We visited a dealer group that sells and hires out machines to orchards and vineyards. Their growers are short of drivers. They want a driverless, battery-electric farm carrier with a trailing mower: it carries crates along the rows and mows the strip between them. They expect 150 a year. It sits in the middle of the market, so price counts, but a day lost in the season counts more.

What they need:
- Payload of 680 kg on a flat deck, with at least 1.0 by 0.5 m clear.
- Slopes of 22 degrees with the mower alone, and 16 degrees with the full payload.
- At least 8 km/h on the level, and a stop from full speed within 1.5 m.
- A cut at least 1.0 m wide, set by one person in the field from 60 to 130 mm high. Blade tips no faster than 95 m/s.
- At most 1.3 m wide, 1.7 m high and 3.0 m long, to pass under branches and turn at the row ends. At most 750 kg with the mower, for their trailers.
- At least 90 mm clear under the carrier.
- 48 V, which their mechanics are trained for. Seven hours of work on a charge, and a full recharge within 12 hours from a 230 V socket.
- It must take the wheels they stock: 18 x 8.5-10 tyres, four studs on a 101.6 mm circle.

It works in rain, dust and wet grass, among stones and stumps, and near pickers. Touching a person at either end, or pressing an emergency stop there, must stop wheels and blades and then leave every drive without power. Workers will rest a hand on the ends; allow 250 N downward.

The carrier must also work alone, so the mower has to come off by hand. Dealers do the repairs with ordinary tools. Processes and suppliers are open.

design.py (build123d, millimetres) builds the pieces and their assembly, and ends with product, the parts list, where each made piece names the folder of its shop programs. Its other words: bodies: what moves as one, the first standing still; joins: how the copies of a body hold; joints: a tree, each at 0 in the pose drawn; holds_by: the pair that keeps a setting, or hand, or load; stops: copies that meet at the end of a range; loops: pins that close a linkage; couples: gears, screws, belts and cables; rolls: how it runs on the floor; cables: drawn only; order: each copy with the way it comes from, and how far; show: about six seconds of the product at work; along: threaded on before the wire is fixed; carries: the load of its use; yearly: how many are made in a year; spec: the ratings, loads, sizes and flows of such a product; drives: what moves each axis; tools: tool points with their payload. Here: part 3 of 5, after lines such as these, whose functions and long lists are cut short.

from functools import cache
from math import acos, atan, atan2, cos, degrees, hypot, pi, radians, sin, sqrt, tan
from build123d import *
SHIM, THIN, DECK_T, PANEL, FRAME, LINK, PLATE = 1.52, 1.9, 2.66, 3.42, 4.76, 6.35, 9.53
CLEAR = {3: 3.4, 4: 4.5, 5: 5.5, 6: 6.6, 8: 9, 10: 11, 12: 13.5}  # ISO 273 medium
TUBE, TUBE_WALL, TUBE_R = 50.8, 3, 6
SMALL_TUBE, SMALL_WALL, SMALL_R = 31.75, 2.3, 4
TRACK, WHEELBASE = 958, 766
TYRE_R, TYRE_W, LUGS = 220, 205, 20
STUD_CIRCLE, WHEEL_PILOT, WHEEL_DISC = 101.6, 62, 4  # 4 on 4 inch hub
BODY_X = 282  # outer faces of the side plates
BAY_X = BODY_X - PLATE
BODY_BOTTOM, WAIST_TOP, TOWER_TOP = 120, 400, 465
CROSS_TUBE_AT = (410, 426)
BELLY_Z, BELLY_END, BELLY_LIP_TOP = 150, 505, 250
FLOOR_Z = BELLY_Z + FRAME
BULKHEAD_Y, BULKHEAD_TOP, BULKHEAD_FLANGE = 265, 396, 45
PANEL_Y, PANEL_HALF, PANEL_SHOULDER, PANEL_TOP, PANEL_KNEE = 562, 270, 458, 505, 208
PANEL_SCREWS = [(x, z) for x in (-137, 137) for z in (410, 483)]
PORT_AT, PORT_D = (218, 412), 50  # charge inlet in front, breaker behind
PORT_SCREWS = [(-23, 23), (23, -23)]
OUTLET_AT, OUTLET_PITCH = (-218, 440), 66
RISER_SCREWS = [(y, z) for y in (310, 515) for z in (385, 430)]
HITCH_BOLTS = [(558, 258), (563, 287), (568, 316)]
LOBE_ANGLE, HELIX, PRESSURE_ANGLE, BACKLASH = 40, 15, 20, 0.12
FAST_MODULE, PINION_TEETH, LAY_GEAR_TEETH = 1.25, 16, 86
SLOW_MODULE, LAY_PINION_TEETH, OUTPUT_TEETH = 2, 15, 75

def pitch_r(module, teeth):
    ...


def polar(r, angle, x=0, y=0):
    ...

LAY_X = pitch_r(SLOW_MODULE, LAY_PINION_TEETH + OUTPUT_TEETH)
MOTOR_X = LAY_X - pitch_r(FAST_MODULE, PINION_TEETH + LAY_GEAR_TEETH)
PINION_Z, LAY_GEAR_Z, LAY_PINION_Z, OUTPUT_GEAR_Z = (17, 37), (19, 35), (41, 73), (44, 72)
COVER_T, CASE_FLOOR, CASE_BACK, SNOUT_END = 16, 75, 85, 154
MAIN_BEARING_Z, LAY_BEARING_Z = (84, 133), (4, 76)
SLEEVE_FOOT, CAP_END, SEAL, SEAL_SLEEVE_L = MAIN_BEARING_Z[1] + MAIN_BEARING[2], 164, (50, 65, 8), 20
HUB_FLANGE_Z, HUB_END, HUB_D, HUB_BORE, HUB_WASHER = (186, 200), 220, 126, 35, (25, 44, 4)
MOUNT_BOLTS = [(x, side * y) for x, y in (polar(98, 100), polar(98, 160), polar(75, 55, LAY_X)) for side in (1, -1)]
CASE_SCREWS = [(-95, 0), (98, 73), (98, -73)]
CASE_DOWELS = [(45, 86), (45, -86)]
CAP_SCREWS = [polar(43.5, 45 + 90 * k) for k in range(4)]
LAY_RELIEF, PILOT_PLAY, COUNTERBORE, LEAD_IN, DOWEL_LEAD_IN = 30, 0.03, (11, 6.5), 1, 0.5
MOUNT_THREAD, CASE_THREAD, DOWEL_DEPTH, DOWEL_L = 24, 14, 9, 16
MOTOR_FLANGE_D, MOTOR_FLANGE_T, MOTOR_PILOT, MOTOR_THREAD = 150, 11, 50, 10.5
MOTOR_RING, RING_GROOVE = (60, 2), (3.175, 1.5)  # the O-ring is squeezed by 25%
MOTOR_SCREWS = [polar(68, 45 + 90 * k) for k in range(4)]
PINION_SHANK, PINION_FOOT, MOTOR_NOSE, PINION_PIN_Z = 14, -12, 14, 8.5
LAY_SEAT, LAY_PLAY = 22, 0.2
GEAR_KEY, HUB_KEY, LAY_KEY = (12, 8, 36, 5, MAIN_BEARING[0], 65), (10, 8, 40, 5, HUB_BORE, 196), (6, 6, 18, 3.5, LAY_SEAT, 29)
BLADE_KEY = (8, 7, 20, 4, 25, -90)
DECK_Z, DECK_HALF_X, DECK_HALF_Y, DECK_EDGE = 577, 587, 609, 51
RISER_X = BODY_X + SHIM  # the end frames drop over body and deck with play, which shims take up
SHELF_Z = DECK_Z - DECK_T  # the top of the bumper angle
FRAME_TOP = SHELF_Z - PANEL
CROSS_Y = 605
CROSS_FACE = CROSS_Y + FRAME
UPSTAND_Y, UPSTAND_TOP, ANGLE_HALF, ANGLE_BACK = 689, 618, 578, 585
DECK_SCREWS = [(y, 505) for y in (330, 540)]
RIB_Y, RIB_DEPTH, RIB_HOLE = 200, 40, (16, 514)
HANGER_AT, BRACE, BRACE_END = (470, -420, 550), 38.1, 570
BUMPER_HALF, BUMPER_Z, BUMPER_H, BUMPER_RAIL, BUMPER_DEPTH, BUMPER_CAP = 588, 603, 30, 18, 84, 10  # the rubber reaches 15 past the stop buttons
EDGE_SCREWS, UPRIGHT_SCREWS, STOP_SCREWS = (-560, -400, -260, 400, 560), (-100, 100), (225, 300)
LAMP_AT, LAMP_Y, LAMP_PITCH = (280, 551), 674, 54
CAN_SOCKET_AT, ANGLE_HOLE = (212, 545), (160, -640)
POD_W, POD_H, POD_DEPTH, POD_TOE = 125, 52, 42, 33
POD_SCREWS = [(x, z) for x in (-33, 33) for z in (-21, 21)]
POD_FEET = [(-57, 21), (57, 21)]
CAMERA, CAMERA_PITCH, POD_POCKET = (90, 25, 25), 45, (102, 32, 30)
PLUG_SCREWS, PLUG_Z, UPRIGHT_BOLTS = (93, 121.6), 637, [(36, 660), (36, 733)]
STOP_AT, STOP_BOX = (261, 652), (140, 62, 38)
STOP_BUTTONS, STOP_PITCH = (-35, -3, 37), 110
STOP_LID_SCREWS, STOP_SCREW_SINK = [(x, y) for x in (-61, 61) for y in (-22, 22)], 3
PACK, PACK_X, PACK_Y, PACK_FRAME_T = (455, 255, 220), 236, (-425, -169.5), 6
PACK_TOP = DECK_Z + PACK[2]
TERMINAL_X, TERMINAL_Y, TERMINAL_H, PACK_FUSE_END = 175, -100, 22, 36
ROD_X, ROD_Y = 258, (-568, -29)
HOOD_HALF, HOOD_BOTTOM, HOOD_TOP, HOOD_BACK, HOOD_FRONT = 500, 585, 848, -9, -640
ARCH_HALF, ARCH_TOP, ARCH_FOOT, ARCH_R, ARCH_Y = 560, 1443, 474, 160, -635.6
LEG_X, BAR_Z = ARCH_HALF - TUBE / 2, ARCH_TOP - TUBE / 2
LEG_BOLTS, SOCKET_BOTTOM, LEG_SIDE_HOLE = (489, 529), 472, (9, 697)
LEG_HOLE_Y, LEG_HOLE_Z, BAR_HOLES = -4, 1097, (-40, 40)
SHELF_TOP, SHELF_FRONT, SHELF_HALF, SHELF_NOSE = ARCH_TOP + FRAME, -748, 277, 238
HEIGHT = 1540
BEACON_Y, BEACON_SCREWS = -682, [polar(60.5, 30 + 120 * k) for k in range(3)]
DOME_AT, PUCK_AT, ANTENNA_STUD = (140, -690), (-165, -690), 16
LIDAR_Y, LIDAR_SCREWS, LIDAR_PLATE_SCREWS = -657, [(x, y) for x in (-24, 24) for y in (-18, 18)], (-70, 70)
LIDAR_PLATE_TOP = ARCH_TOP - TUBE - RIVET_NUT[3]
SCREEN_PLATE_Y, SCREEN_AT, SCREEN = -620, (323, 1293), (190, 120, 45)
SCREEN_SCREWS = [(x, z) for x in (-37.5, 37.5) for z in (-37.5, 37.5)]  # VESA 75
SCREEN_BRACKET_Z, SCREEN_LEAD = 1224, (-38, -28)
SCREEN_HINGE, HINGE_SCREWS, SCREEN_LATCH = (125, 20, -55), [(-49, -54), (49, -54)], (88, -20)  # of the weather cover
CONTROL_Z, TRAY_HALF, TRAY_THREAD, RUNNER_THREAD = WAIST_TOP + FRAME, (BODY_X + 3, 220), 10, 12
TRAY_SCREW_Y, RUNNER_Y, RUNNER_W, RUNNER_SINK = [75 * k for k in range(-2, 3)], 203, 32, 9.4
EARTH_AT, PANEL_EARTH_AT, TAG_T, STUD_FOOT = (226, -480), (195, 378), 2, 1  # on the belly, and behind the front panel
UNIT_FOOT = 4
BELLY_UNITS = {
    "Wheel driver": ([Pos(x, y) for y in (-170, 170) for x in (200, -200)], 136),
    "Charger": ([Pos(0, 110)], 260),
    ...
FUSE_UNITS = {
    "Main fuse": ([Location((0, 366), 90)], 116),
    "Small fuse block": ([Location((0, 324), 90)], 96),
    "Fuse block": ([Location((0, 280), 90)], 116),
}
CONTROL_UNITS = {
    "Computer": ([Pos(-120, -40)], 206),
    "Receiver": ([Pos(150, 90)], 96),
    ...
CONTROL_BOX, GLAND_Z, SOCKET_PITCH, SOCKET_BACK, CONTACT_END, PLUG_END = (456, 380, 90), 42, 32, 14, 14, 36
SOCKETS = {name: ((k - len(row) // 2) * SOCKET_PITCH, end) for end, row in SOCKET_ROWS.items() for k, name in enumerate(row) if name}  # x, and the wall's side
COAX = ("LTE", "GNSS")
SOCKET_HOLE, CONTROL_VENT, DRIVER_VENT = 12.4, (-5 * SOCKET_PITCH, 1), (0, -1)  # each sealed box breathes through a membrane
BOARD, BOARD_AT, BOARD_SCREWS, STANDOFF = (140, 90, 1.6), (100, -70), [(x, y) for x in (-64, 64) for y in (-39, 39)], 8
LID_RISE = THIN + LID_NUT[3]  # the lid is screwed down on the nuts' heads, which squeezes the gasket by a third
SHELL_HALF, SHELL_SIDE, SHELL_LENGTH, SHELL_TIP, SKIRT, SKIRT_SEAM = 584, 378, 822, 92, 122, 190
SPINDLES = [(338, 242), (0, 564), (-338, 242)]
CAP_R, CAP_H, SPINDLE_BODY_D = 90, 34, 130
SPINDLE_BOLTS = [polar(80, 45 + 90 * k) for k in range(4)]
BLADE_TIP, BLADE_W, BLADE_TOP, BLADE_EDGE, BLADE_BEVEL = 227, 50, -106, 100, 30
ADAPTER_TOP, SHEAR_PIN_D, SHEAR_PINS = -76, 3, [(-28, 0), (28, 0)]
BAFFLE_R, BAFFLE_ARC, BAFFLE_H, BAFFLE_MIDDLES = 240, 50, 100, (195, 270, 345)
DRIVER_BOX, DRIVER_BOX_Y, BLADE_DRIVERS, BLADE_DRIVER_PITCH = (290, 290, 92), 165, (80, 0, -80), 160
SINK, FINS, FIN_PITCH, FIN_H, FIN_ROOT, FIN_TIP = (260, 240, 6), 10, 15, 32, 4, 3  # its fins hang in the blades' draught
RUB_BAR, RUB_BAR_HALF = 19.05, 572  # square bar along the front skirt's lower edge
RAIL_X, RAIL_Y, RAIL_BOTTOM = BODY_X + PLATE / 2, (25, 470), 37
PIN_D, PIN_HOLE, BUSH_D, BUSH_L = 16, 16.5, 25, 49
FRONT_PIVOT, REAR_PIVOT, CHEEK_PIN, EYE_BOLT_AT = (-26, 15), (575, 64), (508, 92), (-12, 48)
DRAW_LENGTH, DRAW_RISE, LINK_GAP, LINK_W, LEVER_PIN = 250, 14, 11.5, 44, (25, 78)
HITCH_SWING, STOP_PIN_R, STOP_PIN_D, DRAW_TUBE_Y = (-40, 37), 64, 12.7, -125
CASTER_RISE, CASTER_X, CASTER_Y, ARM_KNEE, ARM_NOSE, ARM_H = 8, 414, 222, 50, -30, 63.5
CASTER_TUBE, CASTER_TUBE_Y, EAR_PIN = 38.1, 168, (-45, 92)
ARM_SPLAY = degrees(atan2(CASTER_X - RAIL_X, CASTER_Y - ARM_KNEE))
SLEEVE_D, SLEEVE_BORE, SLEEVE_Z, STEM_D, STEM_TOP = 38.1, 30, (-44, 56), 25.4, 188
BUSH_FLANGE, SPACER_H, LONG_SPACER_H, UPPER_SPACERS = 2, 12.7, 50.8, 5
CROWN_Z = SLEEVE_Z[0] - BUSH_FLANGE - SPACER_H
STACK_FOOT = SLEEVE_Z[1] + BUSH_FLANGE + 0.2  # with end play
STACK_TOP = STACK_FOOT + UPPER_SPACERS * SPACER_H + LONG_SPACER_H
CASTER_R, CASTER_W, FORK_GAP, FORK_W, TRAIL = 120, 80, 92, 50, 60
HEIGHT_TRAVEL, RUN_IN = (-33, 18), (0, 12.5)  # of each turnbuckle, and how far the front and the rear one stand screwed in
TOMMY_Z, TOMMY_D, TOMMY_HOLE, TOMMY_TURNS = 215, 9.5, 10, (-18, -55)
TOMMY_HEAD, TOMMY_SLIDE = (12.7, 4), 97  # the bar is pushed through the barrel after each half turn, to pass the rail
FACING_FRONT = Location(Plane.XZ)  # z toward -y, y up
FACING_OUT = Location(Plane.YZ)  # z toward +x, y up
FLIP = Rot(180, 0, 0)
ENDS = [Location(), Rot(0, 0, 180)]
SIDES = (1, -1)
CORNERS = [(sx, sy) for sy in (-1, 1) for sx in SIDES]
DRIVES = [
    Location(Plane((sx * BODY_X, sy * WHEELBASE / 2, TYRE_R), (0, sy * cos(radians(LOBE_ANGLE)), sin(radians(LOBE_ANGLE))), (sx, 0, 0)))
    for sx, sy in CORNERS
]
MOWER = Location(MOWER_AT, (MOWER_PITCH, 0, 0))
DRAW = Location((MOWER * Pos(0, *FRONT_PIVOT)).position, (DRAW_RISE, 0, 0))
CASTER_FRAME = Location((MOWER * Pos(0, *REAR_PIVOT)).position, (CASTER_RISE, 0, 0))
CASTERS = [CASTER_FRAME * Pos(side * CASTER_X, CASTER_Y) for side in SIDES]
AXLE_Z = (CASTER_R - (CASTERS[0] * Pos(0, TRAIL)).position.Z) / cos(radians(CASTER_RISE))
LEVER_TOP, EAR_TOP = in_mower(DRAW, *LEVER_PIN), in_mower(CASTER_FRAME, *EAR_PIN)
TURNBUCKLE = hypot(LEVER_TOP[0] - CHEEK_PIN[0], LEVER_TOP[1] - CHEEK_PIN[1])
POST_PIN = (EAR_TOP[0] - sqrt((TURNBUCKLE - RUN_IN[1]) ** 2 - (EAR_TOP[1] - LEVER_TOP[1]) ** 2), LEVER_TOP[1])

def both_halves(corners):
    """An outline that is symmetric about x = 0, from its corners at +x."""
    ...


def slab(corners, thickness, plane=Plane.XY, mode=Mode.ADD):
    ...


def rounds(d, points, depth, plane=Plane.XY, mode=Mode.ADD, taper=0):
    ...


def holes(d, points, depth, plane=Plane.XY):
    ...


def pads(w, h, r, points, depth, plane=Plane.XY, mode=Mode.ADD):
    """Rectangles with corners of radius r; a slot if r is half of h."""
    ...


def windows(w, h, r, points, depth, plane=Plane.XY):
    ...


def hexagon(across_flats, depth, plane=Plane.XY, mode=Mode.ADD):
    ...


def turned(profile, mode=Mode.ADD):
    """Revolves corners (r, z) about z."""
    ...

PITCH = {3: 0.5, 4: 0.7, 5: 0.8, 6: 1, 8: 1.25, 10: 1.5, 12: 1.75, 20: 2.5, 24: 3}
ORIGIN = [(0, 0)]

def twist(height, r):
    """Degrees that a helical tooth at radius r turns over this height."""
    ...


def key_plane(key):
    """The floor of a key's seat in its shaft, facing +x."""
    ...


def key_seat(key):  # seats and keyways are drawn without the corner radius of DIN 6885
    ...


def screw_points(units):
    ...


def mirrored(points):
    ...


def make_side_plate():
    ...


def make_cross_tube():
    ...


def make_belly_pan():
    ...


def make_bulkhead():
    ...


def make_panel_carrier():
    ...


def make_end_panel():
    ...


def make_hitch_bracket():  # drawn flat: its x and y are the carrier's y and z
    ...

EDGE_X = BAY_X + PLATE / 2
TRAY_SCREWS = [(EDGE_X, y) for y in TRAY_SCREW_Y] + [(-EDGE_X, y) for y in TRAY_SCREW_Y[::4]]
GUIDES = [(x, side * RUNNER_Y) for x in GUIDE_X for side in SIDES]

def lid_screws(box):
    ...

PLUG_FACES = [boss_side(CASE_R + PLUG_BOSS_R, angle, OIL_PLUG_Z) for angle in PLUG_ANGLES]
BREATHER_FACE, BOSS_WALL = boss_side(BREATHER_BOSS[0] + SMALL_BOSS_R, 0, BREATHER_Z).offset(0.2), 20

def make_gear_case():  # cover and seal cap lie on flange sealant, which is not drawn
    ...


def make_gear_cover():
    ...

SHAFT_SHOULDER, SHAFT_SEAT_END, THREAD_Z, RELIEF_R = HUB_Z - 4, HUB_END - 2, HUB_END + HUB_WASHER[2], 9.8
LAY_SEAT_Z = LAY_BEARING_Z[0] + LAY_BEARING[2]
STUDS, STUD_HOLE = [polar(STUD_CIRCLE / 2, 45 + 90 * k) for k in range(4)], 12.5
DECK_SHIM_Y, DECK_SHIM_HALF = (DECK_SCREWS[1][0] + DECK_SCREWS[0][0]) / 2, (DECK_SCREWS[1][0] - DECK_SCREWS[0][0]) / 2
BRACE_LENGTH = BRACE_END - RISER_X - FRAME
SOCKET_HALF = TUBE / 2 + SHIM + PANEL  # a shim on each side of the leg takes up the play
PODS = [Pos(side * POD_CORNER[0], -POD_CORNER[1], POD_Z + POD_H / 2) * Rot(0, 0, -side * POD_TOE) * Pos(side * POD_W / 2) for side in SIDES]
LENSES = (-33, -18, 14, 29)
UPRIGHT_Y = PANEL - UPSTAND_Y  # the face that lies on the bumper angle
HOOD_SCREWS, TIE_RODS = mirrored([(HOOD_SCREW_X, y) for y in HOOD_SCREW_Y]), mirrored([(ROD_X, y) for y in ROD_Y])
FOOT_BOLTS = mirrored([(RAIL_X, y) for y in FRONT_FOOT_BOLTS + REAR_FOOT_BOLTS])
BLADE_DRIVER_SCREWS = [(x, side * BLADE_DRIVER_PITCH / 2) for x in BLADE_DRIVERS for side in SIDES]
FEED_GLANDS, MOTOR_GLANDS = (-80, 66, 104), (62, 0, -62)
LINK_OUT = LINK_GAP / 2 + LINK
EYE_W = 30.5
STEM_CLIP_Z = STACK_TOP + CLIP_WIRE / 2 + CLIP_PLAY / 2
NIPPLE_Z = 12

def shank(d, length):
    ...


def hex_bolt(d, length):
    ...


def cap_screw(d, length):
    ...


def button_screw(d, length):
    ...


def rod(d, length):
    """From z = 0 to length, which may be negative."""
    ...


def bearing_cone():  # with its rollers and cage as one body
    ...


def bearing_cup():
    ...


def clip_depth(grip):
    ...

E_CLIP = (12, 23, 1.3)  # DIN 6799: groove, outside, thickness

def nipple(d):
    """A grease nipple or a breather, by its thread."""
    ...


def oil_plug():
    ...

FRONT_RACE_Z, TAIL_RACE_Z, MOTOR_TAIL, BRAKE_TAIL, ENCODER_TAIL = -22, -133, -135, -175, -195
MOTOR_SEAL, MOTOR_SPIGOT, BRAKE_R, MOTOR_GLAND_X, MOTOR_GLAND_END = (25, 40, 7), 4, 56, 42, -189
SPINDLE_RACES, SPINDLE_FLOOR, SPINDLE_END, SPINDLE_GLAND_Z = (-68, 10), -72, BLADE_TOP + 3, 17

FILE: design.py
@cache
def spindle_case():
    body = SPINDLE_BODY_D / 2
    with BuildPart() as part:
        turned([(0, CAP_H), (CAP_R - 14, CAP_H), (CAP_R, CAP_H - 10, 4), (CAP_R, 0), (body, 0), (body, SPINDLE_FLOOR + 8), (body - 8, SPINDLE_FLOOR), (28, SPINDLE_FLOOR), (28, -84), (23, -84),
                (23, SPINDLE_FLOOR), (21, SPINDLE_FLOOR), (21, SPINDLE_RACES[0]), (26, SPINDLE_RACES[0]), (26, -53), (60, -53), (60, 10), (26, 10), (26, 25), (21, 25), (21, 28), (0, 28)])
        with Locations(*[Location((*polar(CAP_R + 4, 45 + 90 * k), 15), 45 + 90 * k) for k in range(4)]):
            Box(40, 46, CAP_H, align=(Align.CENTER, Align.CENTER, Align.MIN), mode=Mode.SUBTRACT)
        holes(8, SPINDLE_BOLTS, 13)
        turned([(CAP_R - 1, 7), (CAP_R + 1, 7), (CAP_R + 1, 8.2), (CAP_R - 1, 8.2)], Mode.SUBTRACT)  # seam of the cap
        rounds(24, [(0, SPINDLE_GLAND_Z)], 30, Plane.YZ.offset(CAP_R - 12))  # gland
        hexagon(27, 6, Plane((CAP_R + 3, 0, SPINDLE_GLAND_Z), (0, 1, 0), (1, 0, 0)))
    return part.part


@cache
def spindle_rotor():
    with BuildPart() as part:
        turned([(0, 25), (12.5, 25), (12.5, 10), (15, 10), (15, 4), (36, 4), (36, -47), (15, -47), (15, -53), (12.5, -53), (12.5, SPINDLE_RACES[0]), (15, SPINDLE_RACES[0]), (15, ADAPTER_TOP),
                (BLADE_KEY[4] / 2, ADAPTER_TOP), (BLADE_KEY[4] / 2, SPINDLE_END + 1), (11.5, SPINDLE_END), (0, SPINDLE_END)])
        holes(10, ORIGIN, 25, Plane.XY.offset(SPINDLE_END))
        key_seat(BLADE_KEY)
    return part.part

# ---- Turnbuckle; z runs from the eye's pin to the clevis's, and the thread inside is drawn as a plain rod with an end collar
BARREL, BARREL_R, EYE_SHANK, COLLAR_Z, CLEVIS_ROOT, CLEVIS_W = (95, 325), 14, 150, 285, TURNBUCKLE - 150, SMALL_TUBE + 2 * LINK


@cache
def turnbuckle_body():
    low, high = HEIGHT_TRAVEL
    with BuildPart() as part:
        turned([(0, EYE_SHANK), (10, EYE_SHANK), (10, BARREL[0]), (12, BARREL[0]), (BARREL_R, BARREL[0] + 30), (BARREL_R, BARREL[1] - 30), (13, BARREL[1]), (10.1, BARREL[1]),
                (10.1, COLLAR_Z + 8 + high), (11.6, COLLAR_Z + 8 + high), (11.6, COLLAR_Z + low), (0, COLLAR_Z + low)])
        holes(TOMMY_HOLE, [(0, TOMMY_Z)], 40, Plane.YZ.offset(-20))
    return part.part


@cache
def tommy_bar():  # it hangs by its upper head
    head_r, head_h = TOMMY_HEAD[0] / 2, TOMMY_HEAD[1]
    near, far = -BARREL_R, BARREL_R + TOMMY_SLIDE
    with BuildPart() as part:
        turned([(0, near - head_h), (head_r, near - head_h, 2), (head_r, near), (TOMMY_D / 2, near), (TOMMY_D / 2, far), (head_r, far), (head_r, far + head_h, 2), (0, far + head_h)])
    return part.part


@cache
def turnbuckle_eye():
    with BuildPart() as part:
        rounds(20, ORIGIN, EYE_SHANK)
        hexagon(27, 10, Plane.XY.offset(BARREL[0] - 10))  # jam nut
        rounds(38, ORIGIN, EYE_W, Plane.YZ.offset(-EYE_W / 2))
        holes(PIN_HOLE, ORIGIN, EYE_W, Plane.YZ.offset(-EYE_W / 2))
    return part.part


@cache
def turnbuckle_clevis():
    gap = 2 * LINK_OUT + 1.5
    with BuildPart() as part:
        turned([(0, COLLAR_Z), (11.5, COLLAR_Z), (11.5, COLLAR_Z + 8), (10, COLLAR_Z + 8), (10, CLEVIS_ROOT), (0, CLEVIS_ROOT)])
        slab(both_halves([(17, CLEVIS_ROOT), (17, TURNBUCKLE + 19, 12)]), CLEVIS_W, Plane.YZ.offset(-CLEVIS_W / 2))
        windows(gap, 40, 0, ORIGIN, TURNBUCKLE, Plane.XY.offset(CLEVIS_ROOT + 15))
        holes(PIN_HOLE, [(0, TURNBUCKLE)], CLEVIS_W, Plane.YZ.offset(-CLEVIS_W / 2))
    return part.part


# ---- Fittings at the ends; each has its back on z = 0, except the bumper's rubber, which lies on its rail
@cache
def bumper_rail():
    with BuildPart() as part:
        pads(2 * (BUMPER_HALF - BUMPER_CAP), BUMPER_H, 0, ORIGIN, BUMPER_RAIL)
        holes(5, [(x, 0) for x in EDGE_SCREWS + UPRIGHT_SCREWS + STOP_SCREWS], 12)
    return part.part


@cache
def bumper_rubber():
    half = BUMPER_H / 2
    with BuildPart() as part:
        slab(both_halves([(half, BUMPER_RAIL), (half, BUMPER_DEPTH, half - 1)]), 2 * (BUMPER_HALF - BUMPER_CAP), Plane.YZ.offset(BUMPER_CAP - BUMPER_HALF))
    return part.part


@cache
def bumper_cap():
    half = BUMPER_H / 2 + 1
    with BuildPart() as part:
        slab(both_halves([(half, 0), (half, BUMPER_DEPTH + 1, half - 1)]), BUMPER_CAP, Plane.YZ.offset(BUMPER_HALF - BUMPER_CAP))
    return part.part


@cache
def lamp():
    with BuildPart() as part:
        pads(72, 26, 13, ORIGIN, 6)
        pads(42, 26, 13, ORIGIN, 12)
        holes(CLEAR[4], mirrored([(LAMP_PITCH / 2, 0)]), 6)
    return part.part


@cache
def dome(d, height):
    with BuildPart() as part:
        turned([(0, 0), (d / 2, 0), (d / 2, height, min(d / 2, height) - 0.5), (0, height)])
    return part.part


@cache
def camera():
    with BuildPart() as part:
        pads(CAMERA[0], CAMERA[1], CAMERA[1] / 2, ORIGIN, CAMERA[2])
        rounds(12, [(x, 0) for x in LENSES], CAMERA[2] + 3)
        holes(3, mirrored([(CAMERA_PITCH / 2, 0)]), 6)
    return part.part


@cache
def stop_box():
    with BuildPart() as part:
        pads(STOP_BOX[0], STOP_BOX[1], 9, ORIGIN, STOP_BOX[2])
        fillet(part.faces().sort_by(Axis.Z)[-1].edges(), 3)
        with BuildSketch(Plane.XY.offset(STOP_BOX[2] - 12)) as seam:
            RectangleRounded(STOP_BOX[0] + 2, STOP_BOX[1] + 2, 10)
            RectangleRounded(STOP_BOX[0] - 1.6, STOP_BOX[1] - 1.6, 8.2, mode=Mode.SUBTRACT)
        extrude(seam.sketch, amount=0.8, mode=Mode.SUBTRACT)
        holes(8, STOP_LID_SCREWS, -STOP_SCREW_SINK, Plane.XY.offset(STOP_BOX[2]))
        rounds(18, [(0, 16)], -18, Plane.YZ.offset(-STOP_BOX[0] / 2))  # gland
        holes(5, mirrored([(STOP_PITCH / 2, 18)]), 10)
    return part.part


@cache
def screw_head(d):
    """The head of a screw that a bought unit comes with."""
    with BuildPart() as part:
        turned([(0, 0), (d / 2, 0), (d / 2, 0.35 * d, 0.2 * d), (0, 0.35 * d)])
        for w, h in ((0.55 * d, 0.14 * d), (0.14 * d, 0.55 * d)):
            windows(w, h, 0, ORIGIN, d, Plane.XY.offset(0.15 * d))
    return part.part


@cache
def mushroom():
    with BuildPart() as part:
        turned([(0, 0), (14, 0), (14, 14), (20, 18), (20, 32, 6), (0, 34)])
    return part.part


@cache
def battery_plug():
    with BuildPart() as part:
        pads(120, 54, 4, ORIGIN, 25)
        windows(40, 8, 2, [(-35, 0), (35, 0)], -3, Plane.XY.offset(25))
        holes(5, mirrored([((PLUG_SCREWS[1] - PLUG_SCREWS[0]) / 2, 0)]), 10)
    return part.part


@cache
def port():
    """A flanged unit that passes through the end panel's round hole."""
    with BuildPart() as part:
        rounds(78, ORIGIN, 4)
        rounds(PORT_D - 1, ORIGIN, 54, Plane.XY.offset(-45))
        rounds(10, mirrored([(14, 0)]), -14, Plane.XY.offset(-45))
        holes(CLEAR[4], PORT_SCREWS, 4)
    return part.part


@cache
def breaker():
    with BuildPart() as part:
        add(port())
        rounds(8.05, ORIGIN, 21)  # spindle
    return part.part


@cache
def breaker_knob():
    with BuildPart() as part:
        rounds(42, ORIGIN, 6)
        pads(40, 12, 6, ORIGIN, 20)
        holes(8, ORIGIN, 12)
    return part.part


@cache
def mower_outlet():
    with BuildPart() as part:
        pads(96, 28, 4, ORIGIN, 6)
        pads(52, 28, 0, ORIGIN, 30)
        holes(CLEAR[5], mirrored([(OUTLET_PITCH / 2, 0)]), 6)
    return part.part


@cache
def block(w, d, h):
    with BuildPart() as part:
        pads(w, d, 3, ORIGIN, h)
    return part.part


@cache
def can_socket():
    with BuildPart() as part:
        turned([*shank(12, 10), (7.5, 0), (7.5, 28, 2), (0, 28)])
        hexagon(17, 5)
    return part.part


@cache
def pack():
    with BuildPart() as part:
        pads(PACK[0], PACK[1], 10, ORIGIN, PACK[2])
        chamfer(part.faces().sort_by(Axis.Z)[-1].edges(), 3)
        rounds(20, mirrored([(TERMINAL_X, TERMINAL_Y)]), PACK[2] + TERMINAL_H)
        holes(8, [(TERMINAL_X, TERMINAL_Y)], -14, Plane.XY.offset(PACK[2] + TERMINAL_H))
    return part.part


@cache
def pack_fuse():  # its tongue lies on a pack's plus post
    with BuildPart() as part:
        pads(20, 30, 3, [(0, -5)], 3)
        pads(26, PACK_FUSE_END - 11, 3, [(0, -(PACK_FUSE_END + 11) / 2)], 22, Plane.XY.offset(-19))
        holes(CLEAR[8], ORIGIN, 3)
    return part.part


# ---- On the arch
@cache
def beacon_base():
    with BuildPart() as part:
        turned([(0, 0), (66, 0), (66, 4), (55, 4), (54, 28), (0, 28)])
        holes(CLEAR[4], BEACON_SCREWS, 4)
    return part.part


@cache
def beacon_lens():
    top = HEIGHT - SHELF_TOP
    with BuildPart() as part:
        ribs = [c for z in range(50, int(top) - 12, 6) for r in [50 - 3 * (z - 46) / (top - 46)] for c in ((r, z), (r - 1, z + 2), (r - 0.2, z + 4))]
        turned([(48, 28), (56, 28), (56, 44, 3), (50, 46), *ribs, (47, top, 7), (0, top), (0, top - 3), (44, top - 3, 4)])
    return part.part


def antenna_stud():
    rounds(ANTENNA_STUD, ORIGIN, -18)


@cache
def dome_antenna():
    with BuildPart() as part:
        turned([(0, 0), (41, 0), (40, 16, 20), (12, 49, 12), (0, 49)])
        antenna_stud()
    return part.part


@cache
def flat_antenna():
    with BuildPart() as part:
        with BuildSketch(Plane.XY.offset(4)):
            RectangleRounded(166, 62, 18)
        extrude(amount=34, taper=18)
        fillet(part.faces().sort_by(Axis.Z)[-1].edges(), 6)
        pads(174, 70, 20, ORIGIN, 4)
        antenna_stud()
    return part.part


@cache
def lidar():
    with BuildPart() as part:
        pads(65, 65, 6, ORIGIN, 27)
        for turn in (0, 90):
            with Locations(*[Rot(0, 0, turn) * Pos(x, side * 32, 17) for x in range(-21, 22, 7) for side in SIDES]):
                Box(3, 8, 24, mode=Mode.SUBTRACT)  # between the cooling fins
        rounds(54, ORIGIN, 36)
        rounds(14, [(0, 14)], -26, Plane.YZ.offset(-26))  # M12 plug
        holes(3, LIDAR_SCREWS, 6)
    return part.part


@cache
def screen():
    with BuildPart() as part:
        pads(SCREEN[0], SCREEN[1], 8, ORIGIN, SCREEN[2])
        windows(154, 88, 2, ORIGIN, -3, Plane.XY.offset(SCREEN[2]))
        holes(9, [(x, y) for x in (-86, 86) for y in (-51, 51)], -3, Plane.XY.offset(SCREEN[2]))
        with BuildSketch(Plane.XY.offset(SCREEN[2] - 14)) as seam:
            RectangleRounded(SCREEN[0] + 2, SCREEN[1] + 2, 9)
            RectangleRounded(SCREEN[0] - 2, SCREEN[1] - 2, 7, mode=Mode.SUBTRACT)
        extrude(seam.sketch, amount=1, mode=Mode.SUBTRACT)
        holes(4, SCREEN_SCREWS, 8)
    return part.part


@cache
def screen_hinge():
    w, h, _ = SCREEN_HINGE
    with BuildPart() as part:
        pads(w, h, 1, ORIGIN, 2)
        rounds(6, [(-h / 2, 3)], w - 20, Plane.YZ.offset(10 - w / 2))  # knuckle
    return part.part


# ---- Electric units, with covered terminals; each stands on z = 0 and has two screws on y
@cache
def unit(w, pitch, height, screw, fins=0, studs=()):
    length = pitch - 16
    with BuildPart() as part:
        pads(w, pitch + 14, 4, ORIGIN, UNIT_FOOT)
        pads(w, length, 4, ORIGIN, height)
        if fins:
            windows(4, length, 0, [((k - (fins - 1) / 2) * 10, 0) for k in range(fins)], -10, Plane.XY.offset(height))
        if studs:
            rounds(10, studs, height + 14)
        holes(CLEAR[screw], [(0, side * pitch / 2) for side in SIDES], UNIT_FOOT)
    return part.part


# ---- Where the copies stand
X, Y, Z = Vector(1, 0, 0), Vector(0, 1, 0), Vector(0, 0, 1)


def on(frames, *places):
    return [frame * place for frame in frames for place in places]


def spots(points, z, turn=Location()):
    return [Pos(x, y, z) * turn for x, y in points]


def ahead(x, y, z):
    """z toward the front."""
    return Pos(x, y, z) * FACING_FRONT


def astern(x, y, z):
    return Pos(x, y, z) * Rot(0, 0, 180) * FACING_FRONT


def abeam(side, x, y, z):
    """z toward side * x."""
    return Pos(x, y, z) * Rot(0, 0, 90 - 90 * side) * FACING_OUT


def on_wall(box, x, end):
    """A gland's or socket's place on a box's front (-1) or back (1) wall."""
    return (astern if end > 0 else ahead)(x, end * box[1] / 2, GLAND_Z)


def between(eye, clevis, x):
    return Location(Plane((x, *eye), (1, 0, 0), (0, clevis[0] - eye[0], clevis[1] - eye[1])))


def across_pin(grip):
    return Pos(0, 0, -clip_depth(grip))


HERE = Location()
# The wheels are turned so that their teeth mesh
OUTPUTS = on(DRIVES, Rot(0, 0, -twist(OUTPUT_GEAR_Z[0] - LAY_PINION_Z[0], pitch_r(SLOW_MODULE, OUTPUT_TEETH))))
MAIN_BEARINGS = on(DRIVES, Pos(0, 0, MAIN_BEARING_Z[0]), Pos(0, 0, SLEEVE_FOOT) * FLIP)
LAYS, MOTORS = on(DRIVES, Pos(LAY_X, 0)), on(DRIVES, Pos(MOTOR_X, 0))
ROTORS = on(MOTORS, Rot(0, 0, 180 / PINION_TEETH + twist(LAY_GEAR_Z[0] - PINION_Z[0], pitch_r(FAST_MODULE, PINION_TEETH))))
CONTROL, DRIVER_CASE = Pos(0, 0, CONTROL_Z), MOWER * Pos(0, DRIVER_BOX_Y, SINK[2])
FUSE_PLATE = ahead(0, -BELLY_END, 0)
ARCH = Pos(0, ARCH_Y)
POD_FACES = on(ENDS, *[pod * FACING_FRONT for pod in PODS])
LAMPS = on(ENDS, *[ahead(side * LAMP_AT[0], -LAMP_Y, LAMP_AT[1]) for side in SIDES])
STOP_FACES = on(ENDS, ahead(STOP_AT[0], UPRIGHT_Y, STOP_AT[1]))
PORTS = on(ENDS, ahead(PORT_AT[0], -PANEL_Y, PORT_AT[1]))
EARTH_STUD = astern(PANEL_EARTH_AT[0], PANEL - PANEL_Y, PANEL_EARTH_AT[1])
OUTLET = ENDS[1] * ahead(OUTLET_AT[0], -PANEL_Y, OUTLET_AT[1])
SCREEN_BACK = ahead(SCREEN_AT[0], SCREEN_PLATE_Y - THIN, SCREEN_AT[1])
LIDAR_BASE = Pos(0, LIDAR_Y, LIDAR_PLATE_TOP - FRAME) * FLIP
SPINDLE_CASES = [MOWER * Pos(p) * Rot(0, 0, turn) for p, turn in zip(SPINDLES, (180, 0, 0))]
BLADES = [MOWER * Pos(p) * Rot(0, 0, turn) for p, turn in zip(SPINDLES, (20, 0, 160))]
RAILS = [MOWER * Pos(side * RAIL_X) for side in SIDES]
KNEES = [CASTER_FRAME * Pos(side * RAIL_X) * Rot(0, 90 - 90 * side, 0) for side in SIDES]
CASTER_AXLES = on(CASTERS, abeam(1, 0, TRAIL, AXLE_Z))
TURNBUCKLES = [MOWER * between(CHEEK_PIN, LEVER_TOP, RAIL_X), MOWER * between(EAR_TOP, POST_PIN, -RAIL_X)]
CHEEK_GRIP, HITCH_GRIP = TUBE + 2 * LINK, 2 * LINK_OUT
CHEEK_PINS = [MOWER * abeam(side, side * (RAIL_X + CHEEK_GRIP / 2), *p) for p, sides in ((FRONT_PIVOT, SIDES), (REAR_PIVOT, SIDES), (CHEEK_PIN, (1,))) for side in sides]
CLEVIS_PINS = [MOWER * abeam(side, side * (RAIL_X + CLEVIS_W / 2), *p) for side, p in ((1, LEVER_TOP), (-1, POST_PIN), (-1, EAR_TOP))]
HITCH_PINS = [DRAW * abeam(side, side * (RAIL_X + LINK_OUT), -DRAW_LENGTH, 0) * Rot(0, 0, 90 - 90 * side) for side in SIDES]
SOCKET_AT = {name: CONTROL * on_wall(CONTROL_BOX, *place) for name, place in SOCKETS.items()}
M12_SOCKETS, COAX_SOCKETS = ([at for name, at in SOCKET_AT.items() if (name in COAX) == coax] for coax in (False, True))
SMALL_GLANDS, LARGE_GLANDS = ([DRIVER_CASE * on_wall(DRIVER_BOX, x, end) for x in row] for row, end in ((FEED_GLANDS, -1), (MOTOR_GLANDS, 1)))
BOX_VENTS = [CONTROL * on_wall(CONTROL_BOX, *CONTROL_VENT), DRIVER_CASE * on_wall(DRIVER_BOX, *DRIVER_VENT)]
LID_NUTS = [case * at for case, box in ((CONTROL, CONTROL_BOX), (DRIVER_CASE, DRIVER_BOX)) for at in spots(lid_screws(box), box[2])]
PLUS_POSTS = [Pos(side * PACK_X + TERMINAL_X, PACK_Y[0] + TERMINAL_Y, PACK_TOP + TERMINAL_H) for side in SIDES]
BARRELS = [at * Rot(0, 0, turn) for at, turn in zip(TURNBUCKLES, TOMMY_TURNS)]
LIDS = [case * Pos(0, 0, box[2] + LID_RISE) * FLIP for case, box in ((CONTROL, CONTROL_BOX), (DRIVER_CASE, DRIVER_BOX))]
INSIDE_WALL = Pos(0, 0, -THIN) * FLIP

AT = {
    "Side plate": on(ENDS, Pos(BAY_X, 0)),
    "Cross tube": on(ENDS, Pos(0, -CROSS_TUBE_AT[0], CROSS_TUBE_AT[1])),
    "Belly pan": [HERE],
    "Bulkhead": on(ENDS, Pos(0, BULKHEAD_Y)),
    "Panel carrier": ENDS,
    "End panel": ENDS,
    "Panel screw": on(ENDS, *[ahead(x, -PANEL_Y, z) for x, z in PANEL_SCREWS]),
    "Hitch bracket": [abeam(1, x, 0, 0) for x in (BODY_X, -BODY_X - PLATE)],
    "Hitch bolt": [abeam(side, side * (BODY_X + PLATE), *p) for side in SIDES for p in HITCH_BOLTS],
    "Gear case": DRIVES,
    "Gear cover": DRIVES,
    "Case dowel": on(DRIVES, *spots(CASE_DOWELS, COVER_T + DOWEL_DEPTH - 0.5 - DOWEL_L)),
    "Case screw": on(DRIVES, *spots(CASE_SCREWS, COUNTERBORE[1], FLIP)),
    "Drive bolt": on(DRIVES, *spots(MOUNT_BOLTS, -PLATE, FLIP)),
    "Breather": on(DRIVES, Location(BREATHER_FACE)),
    "Oil plug": on(DRIVES, *[Location(face.offset(-4)) for face in PLUG_FACES]),
    "Main outer ring": MAIN_BEARINGS,
    "Main inner ring": MAIN_BEARINGS,
    "Lay outer ring": on(LAYS, Pos(0, 0, LAY_SEAT_Z) * FLIP, Pos(0, 0, LAY_BEARING_Z[1] + LAY_PLAY)),
    "Lay inner ring": on(LAYS, Pos(0, 0, LAY_SEAT_Z) * FLIP, Pos(0, 0, LAY_BEARING_Z[1])),
    "Inner spacer": DRIVES,
    "Seal sleeve": on(DRIVES, Pos(0, 0, SLEEVE_FOOT)),
    "Seal cap": DRIVES,
    "Lip seal": on(DRIVES, Pos(0, 0, CAP_END - SEAL[2])),
    "Cap screw": on(DRIVES, *spots(CAP_SCREWS, CAP_END)),
    "Output shaft": OUTPUTS,
    "Output gear": OUTPUTS,
    "Gear key": on(OUTPUTS, Location(key_plane(GEAR_KEY))),
    "Hub key": on(OUTPUTS, Location(key_plane(HUB_KEY))),
    "Hub": OUTPUTS,
    "Wheel stud": on(OUTPUTS, *spots(STUDS, HUB_FLANGE_Z[0])),
    "Hub washer": on(OUTPUTS, Pos(0, 0, HUB_END)),
    "Hub nut": on(OUTPUTS, Pos(0, 0, THREAD_Z)),
    "Hub cap": on(OUTPUTS, Pos(0, 0, HUB_END)),
    "Rim": on(OUTPUTS, Pos(0, 0, TRACK / 2 - BODY_X)),
    "Tyre": [abeam(1, sx * TRACK / 2, sy * WHEELBASE / 2, TYRE_R) for sx, sy in CORNERS],
    "Wheel nut": on(OUTPUTS, *spots(STUDS, HUB_FLANGE_Z[1] + WHEEL_DISC)),
    "Layshaft": LAYS,
    "Lay key": on(LAYS, Location(key_plane(LAY_KEY))),
    "Lay gear": LAYS,
    "Motor case": MOTORS,
    "Motor stator": on(MOTORS, Pos(0, 0, -112)),
    "Motor seal": on(MOTORS, Pos(0, 0, MOTOR_SPIGOT - MOTOR_SEAL[2])),
    "Motor rotor": ROTORS,
    "Motor front outer ring": on(MOTORS, Pos(0, 0, FRONT_RACE_Z)),
    "Motor front inner ring": on(MOTORS, Pos(0, 0, FRONT_RACE_Z)),
    "Motor tail outer ring": on(MOTORS, Pos(0, 0, TAIL_RACE_Z)),
    "Motor tail inner ring": on(MOTORS, Pos(0, 0, TAIL_RACE_Z)),
    "Brake": MOTORS,
    "Brake disc": on(MOTORS, Pos(0, 0, MOTOR_TAIL - 8.5)),
    "Encoder": MOTORS,
    "Encoder magnet": on(MOTORS, Pos(0, 0, BRAKE_TAIL - 8)),
    "Motor pinion": ROTORS,
    "Pinion pin": on(ROTORS, abeam(1, -12, 0, PINION_PIN_Z)),
    "Motor O-ring": on(MOTORS, Pos(0, 0, RING_GROOVE[1] - MOTOR_RING[1] / 2)),
    "Motor screw": on(MOTORS, *spots(MOTOR_SCREWS, -MOTOR_FLANGE_T, FLIP)),
    **{name: on([Pos(0, 0, FLOOR_Z)], *places) for name, (places, _) in BELLY_UNITS.items()},
    **{name: on([FUSE_PLATE], *places) for name, (places, _) in FUSE_UNITS.items()},
    "Unit screw": spots(screw_points(BELLY_UNITS), FLOOR_Z + UNIT_FOOT) + on([FUSE_PLATE], *spots(screw_points(FUSE_UNITS), UNIT_FOOT)),
    "Earth tag": [Pos(*EARTH_AT, FLOOR_Z), EARTH_STUD * Pos(0, 0, STUD_FOOT)],
    "Earth screw": [Pos(*EARTH_AT, FLOOR_Z + TAG_T)],
    "Earth stud": [EARTH_STUD],
    "Earth nut": [EARTH_STUD * Pos(0, 0, STUD_FOOT + TAG_T)],
    "Runner": spots([(0, side * RUNNER_Y) for side in SIDES], WAIST_TOP),
    "Runner screw": spots(mirrored([(EDGE_X, side * RUNNER_Y) for side in SIDES]), WAIST_TOP - 0.22),
    "Guide screw": spots(GUIDES, WAIST_TOP),
    "Tray": [Pos(0, 0, WAIST_TOP)],
    "Tray screw": spots(TRAY_SCREWS, CONTROL_Z),
    "Control tub": [CONTROL],
    "Control rim": [CONTROL * Pos(0, 0, CONTROL_BOX[2])],
    "Control lid": LIDS[:1],
    "Control gasket": on(LIDS[:1], Pos(0, 0, THIN)),
    **{name: on([CONTROL * Pos(0, 0, THIN)], *places) for name, (places, _) in CONTROL_UNITS.items()},
    "Control screw": on([CONTROL], *spots(screw_points(CONTROL_UNITS), THIN + UNIT_FOOT)),
    "Standoff": on([CONTROL * Pos(BOARD_AT)], *spots(BOARD_SCREWS, 0)),
    "Vehicle board": [CONTROL * Pos(*BOARD_AT, STANDOFF)],
    "Board screw": on([CONTROL * Pos(BOARD_AT)], *spots(BOARD_SCREWS, STANDOFF + BOARD[2])),
    "Lid nut": LID_NUTS,
    "Lid screw": on(LID_NUTS, Pos(0, 0, LID_RISE)),
    "Connector": M12_SOCKETS,
    "Lead plug": M12_SOCKETS,
    "Coax socket": COAX_SOCKETS,
    "Coax plug": COAX_SOCKETS,
    "Connector nut": on(M12_SOCKETS + COAX_SOCKETS, INSIDE_WALL),
    "Box vent": BOX_VENTS,
    "Vent nut": on(BOX_VENTS, INSIDE_WALL),
    "Charge inlet": PORTS[:1],
    "Breaker": PORTS[1:],
    "Breaker knob": on(PORTS[1:], Pos(0, 0, 9)),
    "Port screw": on(PORTS, *spots(PORT_SCREWS, 4)),
    "Port nut": on(PORTS, *spots(PORT_SCREWS, -PANEL, FLIP)),
    "Mower outlet": [OUTLET],
    "Mower plug": [OUTLET * Pos(0, -14, 16) * Rot(90, 0, 0)],
    "Outlet screw": on([OUTLET], *spots(mirrored([(OUTLET_PITCH / 2, 0)]), 6)),
    "Outlet nut": on([OUTLET], *spots(mirrored([(OUTLET_PITCH / 2, 0)]), -PANEL, FLIP)),
    "CAN socket": [ENDS[1] * ahead(CAN_SOCKET_AT[0], -CROSS_FACE, CAN_SOCKET_AT[1])],
    "CAN socket nut": [ENDS[1] * astern(CAN_SOCKET_AT[0], -CROSS_Y, CAN_SOCKET_AT[1])],
    "Riser": on(ENDS, Rot(0, 0, 180) * Pos(-RISER_X - FRAME, 0), Rot(0, 0, 180) * Pos(RISER_X, 0)),
    "Shim": [abeam(sx, sx * BODY_X, sy * y, z) for sx, sy in CORNERS for y, z in RISER_SCREWS[1::2]]
    + [abeam(out, side * LEG_X + out * TUBE / 2, ARCH_Y, LEG_BOLTS[1]) for side in SIDES for out in SIDES],
    "Deck shim": [abeam(sx, sx * BODY_X, sy * DECK_SHIM_Y, DECK_SCREWS[0][1]) for sx, sy in CORNERS],
    "Cross plate": ENDS,
    "Corner brace": on(ENDS, *spots(mirrored([(BRACE_END - BRACE_LENGTH / 2, BRACE / 2 - CROSS_Y)]), FRAME_TOP - BRACE / 2)),
    "Bumper angle": ENDS,
    "Corner socket": on(ENDS, *[Pos(side * LEG_X, ARCH_Y) for side in SIDES]),
    "Lamp bracket": on(ENDS, *[Pos(side * LAMP_AT[0], -LAMP_Y) for side in SIDES]),
    "Camera plate": ENDS,
    "Riser screw": [abeam(sx, sx * (RISER_X + FRAME), sy * y, z) for sx, sy in CORNERS for y, z in RISER_SCREWS],
    "Deck screw": [abeam(sx, sx * (RISER_X + FRAME), sy * y, z) for sx, sy in CORNERS for y, z in DECK_SCREWS],
    "Rail nut": [abeam(-sx, sx * (BODY_X - FRAME), sy * y, z) for sx, sy in CORNERS for y, z in DECK_SCREWS],
    "Lamp": LAMPS,
    "Lamp lens": on(LAMPS, Pos(0, 0, 12)),
    "Lamp screw": on(LAMPS, *spots(mirrored([(LAMP_PITCH / 2, 0)]), 6)),
    "Lamp nut": on(LAMPS, *spots(mirrored([(LAMP_PITCH / 2, 0)]), -PANEL, FLIP)),
    "Camera pod": on(ENDS, *PODS),
    "Pod face": on(ENDS, *PODS),
    "Camera": on(POD_FACES, Pos(0, 0, -POD_POCKET[2])),
    "Camera screw": on(POD_FACES, *spots(mirrored([(CAMERA_PITCH / 2, 0)]), -POD_DEPTH, FLIP)),
    "Face screw": on(POD_FACES, *spots(POD_SCREWS, PANEL)),
    "Pod screw": on(on(ENDS, *PODS), *spots(POD_FEET, -POD_H / 2 - PANEL, FLIP)),
    "Bumper rail": on(ENDS, ahead(0, -UPSTAND_Y, BUMPER_Z)),
    "Bumper rubber": on(ENDS, ahead(0, -UPSTAND_Y, BUMPER_Z)),
    "Bumper cap": on(on(ENDS, ahead(0, -UPSTAND_Y, BUMPER_Z)), HERE, Rot(0, 0, 180)),
    "Edge screw": on(ENDS, *[astern(x, UPRIGHT_Y, BUMPER_Z) for x in EDGE_SCREWS]),
    "Front upright": [Pos(0, UPRIGHT_Y)],
    "Upright screw": [ahead(x, UPRIGHT_Y, z) for x, z in mirrored(UPRIGHT_BOLTS)],
    "Upright nut": [astern(x, UPRIGHT_Y + PANEL, z) for x, z in mirrored(UPRIGHT_BOLTS)],
    "Rear upright": [ENDS[1] * Pos(0, UPRIGHT_Y)],
    "Stop bracket": on(ENDS, Pos(0, UPRIGHT_Y)),
    "Bracket screw": on(ENDS, *[astern(x, UPRIGHT_Y + PANEL, BUMPER_Z) for x in UPRIGHT_SCREWS + STOP_SCREWS]),
    "Stop box": STOP_FACES,
    "Black button": on(STOP_FACES, Pos(STOP_BUTTONS[0], 0, STOP_BOX[2])),
    "White button": on(STOP_FACES, Pos(STOP_BUTTONS[1], 0, STOP_BOX[2])),
    "Stop button": on(STOP_FACES, Pos(STOP_BUTTONS[2], 0, STOP_BOX[2])),
    "Stop lid screw": on(STOP_FACES, *spots(STOP_LID_SCREWS, STOP_BOX[2] - STOP_SCREW_SINK)),
    "Stop box screw": on(STOP_FACES, *spots(mirrored([(STOP_PITCH / 2, 18)]), -PANEL, FLIP)),
    "Battery plug": [astern(side * sum(PLUG_SCREWS) / 2, UPRIGHT_Y + PANEL, PLUG_Z) for side in SIDES],
    "Plug screw": [ahead(side * x, UPRIGHT_Y, PLUG_Z) for side in SIDES for x in PLUG_SCREWS],
    "Deck pan": [HERE],
    "Deck rail": on(ENDS, Pos(BODY_X - FRAME, 0)),
    "Deck rib": on(ENDS, Pos(0, -RIB_Y)),
    "Cable hanger": spots(mirrored([HANGER_AT[:2]]), 0),
    "Deck nut": spots(TIE_RODS, SHELF_Z, FLIP),
    "Pack frame": [Pos(0, 0, DECK_Z)],
    "Frame washer": spots(TIE_RODS, DECK_Z + PACK_FRAME_T),
    "Frame nut": spots(TIE_RODS, DECK_Z + PACK_FRAME_T + 1.6),
    "Battery pack": spots(mirrored([(PACK_X, y) for y in PACK_Y]), DECK_Z),
    "Pack fuse": PLUS_POSTS,
    "Post bolt": on(PLUS_POSTS, Pos(0, 0, 3)),
    "Tie rod": spots(TIE_RODS, SHELF_Z - 8 + 250),
    "Pack strap": spots(mirrored([(ROD_X, 0)]), PACK_TOP),
    "Strap nut": spots(TIE_RODS, PACK_TOP + DECK_T),
    "Hood": [HERE],

    "Hood side left": [Pos(HOOD_HALF - THIN, 0)],
    "Hood side right": [Pos(THIN - HOOD_HALF, 0)],
    "Hood nut": spots(HOOD_SCREWS, HOOD_BOTTOM + THIN),
    "Hood spacer": spots(HOOD_SCREWS, DECK_Z),
    "Hood screw": spots(HOOD_SCREWS, SHELF_Z, FLIP),
    "Arch": [ARCH],
    "Sensor shelf": [Pos(0, 0, ARCH_TOP)],
    "Valance": [HERE],
    "Screen plate": [Pos(0, SCREEN_PLATE_Y)],
    "Leg sleeve": [abeam(side, side * LEG_X, ARCH_Y, z) for side in SIDES for z in LEG_BOLTS],
    "Rivet nut": spots([(x, ARCH_Y) for x in LIDAR_PLATE_SCREWS], ARCH_TOP - TUBE, FLIP),
    "Leg bolt": [abeam(side, side * (LEG_X + SOCKET_HALF), ARCH_Y, z) for side in SIDES for z in LEG_BOLTS],
    "Leg nut": [abeam(-side, side * (LEG_X - SOCKET_HALF), ARCH_Y, z) for side in SIDES for z in LEG_BOLTS],
    "Snap bush": on(ENDS, *spots(mirrored([ANGLE_HOLE]), SHELF_Z)) + [ahead(x, ARCH_Y - TUBE / 2, BAR_Z) for x in BAR_HOLES]
    + on(ENDS, *[ahead(x, -RIB_Y - PANEL, z) for x, z in mirrored([RIB_HOLE])]) + [ahead(x, y - PANEL, HANGER_AT[2]) for x, y in mirrored([HANGER_AT[:2]])],
    "Small snap bush": [abeam(-1, ARCH_HALF - TUBE, ARCH_Y + LEG_HOLE_Y, LEG_HOLE_Z)],
    "Thin snap bush": [Pos(SCREEN_AT[0], SCREEN_PLATE_Y, SCREEN_BRACKET_Z - THIN) * Pos(SCREEN_LEAD) * FLIP],
    "Beacon base": [Pos(0, BEACON_Y, SHELF_TOP)],
    "Beacon lens": [Pos(0, BEACON_Y, SHELF_TOP)],
    "Beacon screw": on([Pos(0, BEACON_Y)], *spots(BEACON_SCREWS, SHELF_TOP + 4)),
    "Dome antenna": [Pos(*DOME_AT, SHELF_TOP)],
    "Flat antenna": [Pos(*PUCK_AT, SHELF_TOP)],
    "Antenna nut": spots([DOME_AT, PUCK_AT], ARCH_TOP, FLIP),
    "Lidar plate": [Pos(0, LIDAR_Y, LIDAR_PLATE_TOP)],
    "Lidar": [LIDAR_BASE],
    "Lidar dome": [LIDAR_BASE * Pos(0, 0, 36)],
    "Lidar screw": on([Pos(0, LIDAR_Y)], *spots(LIDAR_SCREWS, LIDAR_PLATE_TOP - 0.04)),
    "Lidar plate screw": spots([(x, ARCH_Y) for x in LIDAR_PLATE_SCREWS], LIDAR_PLATE_TOP - FRAME, FLIP),
    "Screen": [SCREEN_BACK],
    "Screen glass": [SCREEN_BACK * Pos(0, 0, SCREEN[2] - 3)],
    "Screen hinge": [SCREEN_BACK * Pos(0, SCREEN_HINGE[2], SCREEN[2])],
    "Hinge screw": on([SCREEN_BACK], *spots(HINGE_SCREWS, SCREEN[2] + 2)),
    "Screen latch": [SCREEN_BACK * Pos(*SCREEN_LATCH, SCREEN[2])],
    "Screen screw": on([SCREEN_BACK], *spots(SCREEN_SCREWS, -PANEL - THIN, FLIP)),
    "Screen bracket": [Pos(SCREEN_AT[0], SCREEN_PLATE_Y, SCREEN_BRACKET_Z)],
    "Shell top": [MOWER],
    "Front skirt": [MOWER],
    "Rear skirt": [MOWER],
    "Rub bar": [MOWER * Pos(0, -RUB_BAR / 2, RUB_BAR / 2 - SKIRT)],
    "Baffle": [MOWER * Pos(p) * Rot(0, 0, middle - BAFFLE_ARC / 2) for p, middle in zip(SPINDLES, BAFFLE_MIDDLES)],
    "Spindle case": SPINDLE_CASES,
    "Spindle stator": on(SPINDLE_CASES, Pos(0, 0, -48)),
    "Spindle outer ring": on(SPINDLE_CASES, *[Pos(0, 0, z) for z in SPINDLE_RACES]),
    "Spindle inner ring": on(SPINDLE_CASES, *[Pos(0, 0, z) for z in SPINDLE_RACES]),
    "Spindle rotor": BLADES,
    "Spindle bolt": on(SPINDLE_CASES, *spots(SPINDLE_BOLTS, -FRAME, FLIP)),
    "Blade key": on(BLADES, Location(key_plane(BLADE_KEY))),
    "Blade adapter": BLADES,
    "Shear pin": on(BLADES, *spots(SHEAR_PINS, BLADE_TOP - 4.5)),
    "Blade": on(BLADES, Pos(0, 0, BLADE_TOP)),
    "Blade washer": on(BLADES, Pos(0, 0, BLADE_TOP - FRAME) * FLIP),
    "Blade bolt": on(BLADES, Pos(0, 0, BLADE_TOP - FRAME - 2.5) * FLIP),
    "Heat sink": [MOWER * Pos(0, DRIVER_BOX_Y)],
    "Driver box": [DRIVER_CASE],
    "Driver rim": [DRIVER_CASE * Pos(0, 0, DRIVER_BOX[2])],
    "Driver lid": LIDS[1:],
    "Driver gasket": on(LIDS[1:], Pos(0, 0, THIN)),
    "Blade driver": on([DRIVER_CASE], *[Pos(x, 0, THIN) for x in BLADE_DRIVERS]),
    "Driver screw": on([DRIVER_CASE], *spots(BLADE_DRIVER_SCREWS, THIN + UNIT_FOOT)),
    "Driver gland": SMALL_GLANDS,
    "Driver gland nut": on(SMALL_GLANDS, INSIDE_WALL),
    "Motor gland": LARGE_GLANDS,
    "Motor gland nut": on(LARGE_GLANDS, INSIDE_WALL),
    "Rail": on(RAILS, Pos(0, RAIL_Y[0], RAIL_BOTTOM + SMALL_TUBE / 2)),
    "Front cheek": on(RAILS, Pos(TUBE / 2, 0), Pos(-TUBE / 2 - LINK, 0)),
    "Rear cheek": on(RAILS, Pos(TUBE / 2, 0), Pos(-TUBE / 2 - LINK, 0)),
    "Front foot": RAILS,
    "Rear foot": RAILS,
    "Post": on(RAILS[1:], Pos(LINK_GAP / 2, 0), Pos(-LINK_OUT, 0)),
    "Foot bolt": on([MOWER], *spots(FOOT_BOLTS, -FRAME, FLIP)),
    "Eye bolt": [MOWER * abeam(side, side * (RAIL_X + CHEEK_GRIP / 2), *EYE_BOLT_AT) for side in SIDES],
    "Eye nut": [MOWER * abeam(-side, side * (RAIL_X + TUBE / 2), *EYE_BOLT_AT) for side in SIDES],
    "Draw lever": on([DRAW * Pos(RAIL_X)], Pos(-LINK_OUT, 0), Pos(LINK_GAP / 2, 0)),
    "Draw link": on([DRAW * Pos(-RAIL_X)], Pos(LINK_GAP / 2, 0), Pos(-LINK_OUT, 0)),
    "Draw tube": [DRAW * Pos(0, DRAW_TUBE_Y)],
    "Stop pin": [DRAW * abeam(side, side * RAIL_X, STOP_PIN_R - DRAW_LENGTH, 0) for side in SIDES],
    "Pivot bush": [frame * abeam(side, side * RAIL_X, 0, 0) for frame in (DRAW, CASTER_FRAME) for side in SIDES],
    "Arm stub": KNEES,
    "Caster arm": on(KNEES, Pos(0, ARM_KNEE) * Rot(0, 0, -ARM_SPLAY)),
    "Caster tube": [CASTER_FRAME * Pos(0, CASTER_TUBE_Y) * Rot(0, 0, -90)],
    "Ear": on([CASTER_FRAME * Pos(-RAIL_X)], Pos(SMALL_TUBE / 2, 0), Pos(-SMALL_TUBE / 2 - LINK, 0)),
    "Sleeve": [caster * Rot(0, 0, 90 - 50 * side) for caster, side in zip(CASTERS, SIDES)],
    "Grease nipple": [caster * Rot(0, 0, 90 - 50 * side) * abeam(1, SLEEVE_D / 2, 0, NIPPLE_Z) for caster, side in zip(CASTERS, SIDES)],
    "Stem bush": on(CASTERS, Pos(0, 0, SLEEVE_Z[1]), Pos(0, 0, SLEEVE_Z[0]) * FLIP),
    "Stem": CASTERS,
    "Fork left": CASTERS,
    "Fork right": CASTERS,
    "Spacer": on(CASTERS, Pos(0, 0, CROWN_Z), *[Pos(0, 0, STACK_FOOT + k * SPACER_H) for k in range(UPPER_SPACERS)]),
    "Long spacer": on(CASTERS, Pos(0, 0, STACK_TOP - LONG_SPACER_H)),
    "Stem clip": on(CASTERS, Pos(0, 0, STEM_CLIP_Z)),
    "Caster tyre": CASTER_AXLES,
    "Caster rim": CASTER_AXLES,
    "Caster axle": CASTER_AXLES,
    "Axle bolt": on(CASTER_AXLES, Pos(0, 0, FORK_GAP / 2 + LINK)),
    "Axle nut": on(CASTER_AXLES, Pos(0, 0, -FORK_GAP / 2 - LINK) * FLIP),
    "Turnbuckle body": BARRELS,
    "Turnbuckle eye": TURNBUCKLES,
    "Tommy bar": on(BARRELS, abeam(1, 0, 0, TOMMY_Z)),
    "Turnbuckle clevis": [at * Pos(0, 0, -run) for at, run in zip(TURNBUCKLES, RUN_IN)],
    "Eye spacer": [MOWER * abeam(side, RAIL_X + side * (EYE_W / 2 + 0.2), *CHEEK_PIN) for side in SIDES],
    "Pivot pin": CHEEK_PINS,
    "Clevis pin": CLEVIS_PINS,
    "Pin ring": on(CLEVIS_PINS, Pos(0, 0, -CLEVIS_W - 0.4 - E_CLIP[2])),
    "Hitch pin": HITCH_PINS,
    "Pin clip": on(CHEEK_PINS, across_pin(CHEEK_GRIP)) + on(HITCH_PINS, across_pin(HITCH_GRIP)),
}


# ---- Names, steps and leads for the product's lists
def share(name, k=0, of=1):
    """The names of the k-th of so many equal shares of a piece's copies."""
    count = len(AT[name]) // of
    return [f"{name}-{k * count + n + 1}" for n in range(count)]


def every(*names, k=0, of=1):
    return [copy for name in names for copy in share(name, k, of)]


def place(copy):
    name, _, number = copy.rpartition("-")
    return AT[name][int(number) - 1]


def point(frame, *p):
    return [round(v, 3) for v in (frame * Pos(*p) if p else frame).position]


def way(frame, direction=Z):
    return [round(v, 6) for v in (frame * Pos(direction)).position - frame.position]


def fit(copies, direction=Z, travel=50):
    """Steps that bring copies in along a direction of their own; those that come the same way share a step."""
    ways = {}
    for copy in copies:
        ways.setdefault(tuple(way(place(copy), direction)), []).append(copy)
    return [{"put": group, "from": list(w), "travel": travel} for w, group in ways.items()]


def singly(copies, direction=Z, travel=50):
    return [step for copy in copies for step in fit([copy], direction, travel)]


def together(copies, direction=Z, travel=50):
    """The parts of one bought unit."""
    return [{"put": copies, "from": way(place(copies[0]), direction), "travel": travel}]


def from_within(copies, case):
    """Nuts that come down into a box, clear of its rim, and then on to their threads in its wall."""
    return [{"put": step["put"], "path": [[round(45 * v, 3) for v in step["from"]], way(case, 100 * Z)]} for step in fit(copies)]


def first(*copies):
    return [{"put": list(copies)}]


def group(name, steps, direction, travel, **more):
    return [{"group": name, "steps": steps}, {"put": ["@" + name], "from": list(direction), "travel": travel, **more}]


def joined(kind, firsts, seconds):
    """Pairs off two lists of copies; the shorter list's copies each take an equal run of the longer's."""
    count = max(len(firsts), len(seconds))
    return [[firsts[k * len(firsts) // count], seconds[k * len(seconds) // count], kind] for k in range(count)]


def screw_lead(module, teeth):
    return 2 * pi * pitch_r(module, teeth) / tan(radians(HELIX))


def thread(d, start, end, male=False, pitch=None):
    return {"male": male, "d": d, "pitch": pitch or PITCH[d], "from": list(start), "to": list(end)}


def sockets(d, points, depth):
    return [thread(d, (x, y, 0), (x, y, depth)) for x, y in points]


def lead(d, finish, *corners, body="carrier"):
    """A cable through corners (x, y, z), each rounded to 3.3 diameters or to a fourth number; a name among them changes the body that carries it."""
    stations = []
    for corner in corners:
        if isinstance(corner, str):
            body = corner
        else:
            stations.append((body, Vector(*corner[:3]), corner[3] if len(corner) > 3 else 3.3 * d))
    ways = [(b[1] - a[1]).normalized() for a, b in zip(stations, stations[1:])]
    through = [(*stations[0][:2], ways[0])]
    for (carrier, p, radius), before, after in zip(stations[1:], ways, ways[1:]):
        reach = max(radius * tan(radians(before.get_angle(after) / 2)), 2)
        through += [(carrier, p - before * reach, before), (carrier, p + after * reach, after)]
    through.append((*stations[-1][:2], ways[-1]))
    return {"d": d, "finish": finish, "through": [[name, [round(v, 1) for v in p], [round(v, 4) for v in w]] for name, p, w in through]}


DRIVER_STUDS, BUSBAR_STUDS, CONTACTOR_STUDS = ((-35, 0), (0, 0), (35, 0)), tuple((0, y) for y in (-48, -16, 16, 48)), ((0, -20), (0, 20))

if __name__ == "__main__":
    assembly = Compound(children=[
        *[at * make_side_plate() for at in AT["Side plate"]],  # Side plate
        *[at * make_cross_tube() for at in AT["Cross tube"]],  # Cross tube
        *[at * make_belly_pan() for at in AT["Belly pan"]],  # Belly pan
        *[at * make_bulkhead() for at in AT["Bulkhead"]],  # Bulkhead
        *[at * make_panel_carrier() for at in AT["Panel carrier"]],  # Panel carrier
        *[at * make_end_panel() for at in AT["End panel"]],  # End panel
        *[at * make_hitch_bracket() for at in AT["Hitch bracket"]],  # Hitch bracket
        *[at * button_screw(6, 10) for at in AT["Panel screw"]],  # Panel screw
        *[at * hex_bolt(10, 20) for at in AT["Hitch bolt"]],  # Hitch bolt
        *[at * make_gear_case() for at in AT["Gear case"]],  # Gear case
        *[at * make_gear_cover() for at in AT["Gear cover"]],  # Gear cover
        *[at * rod(6, DOWEL_L) for at in AT["Case dowel"]],  # Case dowel
        *[at * cap_screw(6, 20) for at in AT["Case screw"]],  # Case screw
        *[at * hex_bolt(10, 45) for at in AT["Drive bolt"]],  # Drive bolt
        *[at * nipple(8) for at in AT["Breather"]],  # Breather
        *[at * oil_plug() for at in AT["Oil plug"]],  # Oil plug
        *[at * bearing_cup() for at in AT["Main outer ring"]],  # Main outer ring
        *[at * bearing_cone() for at in AT["Main inner ring"]],  # Main inner ring
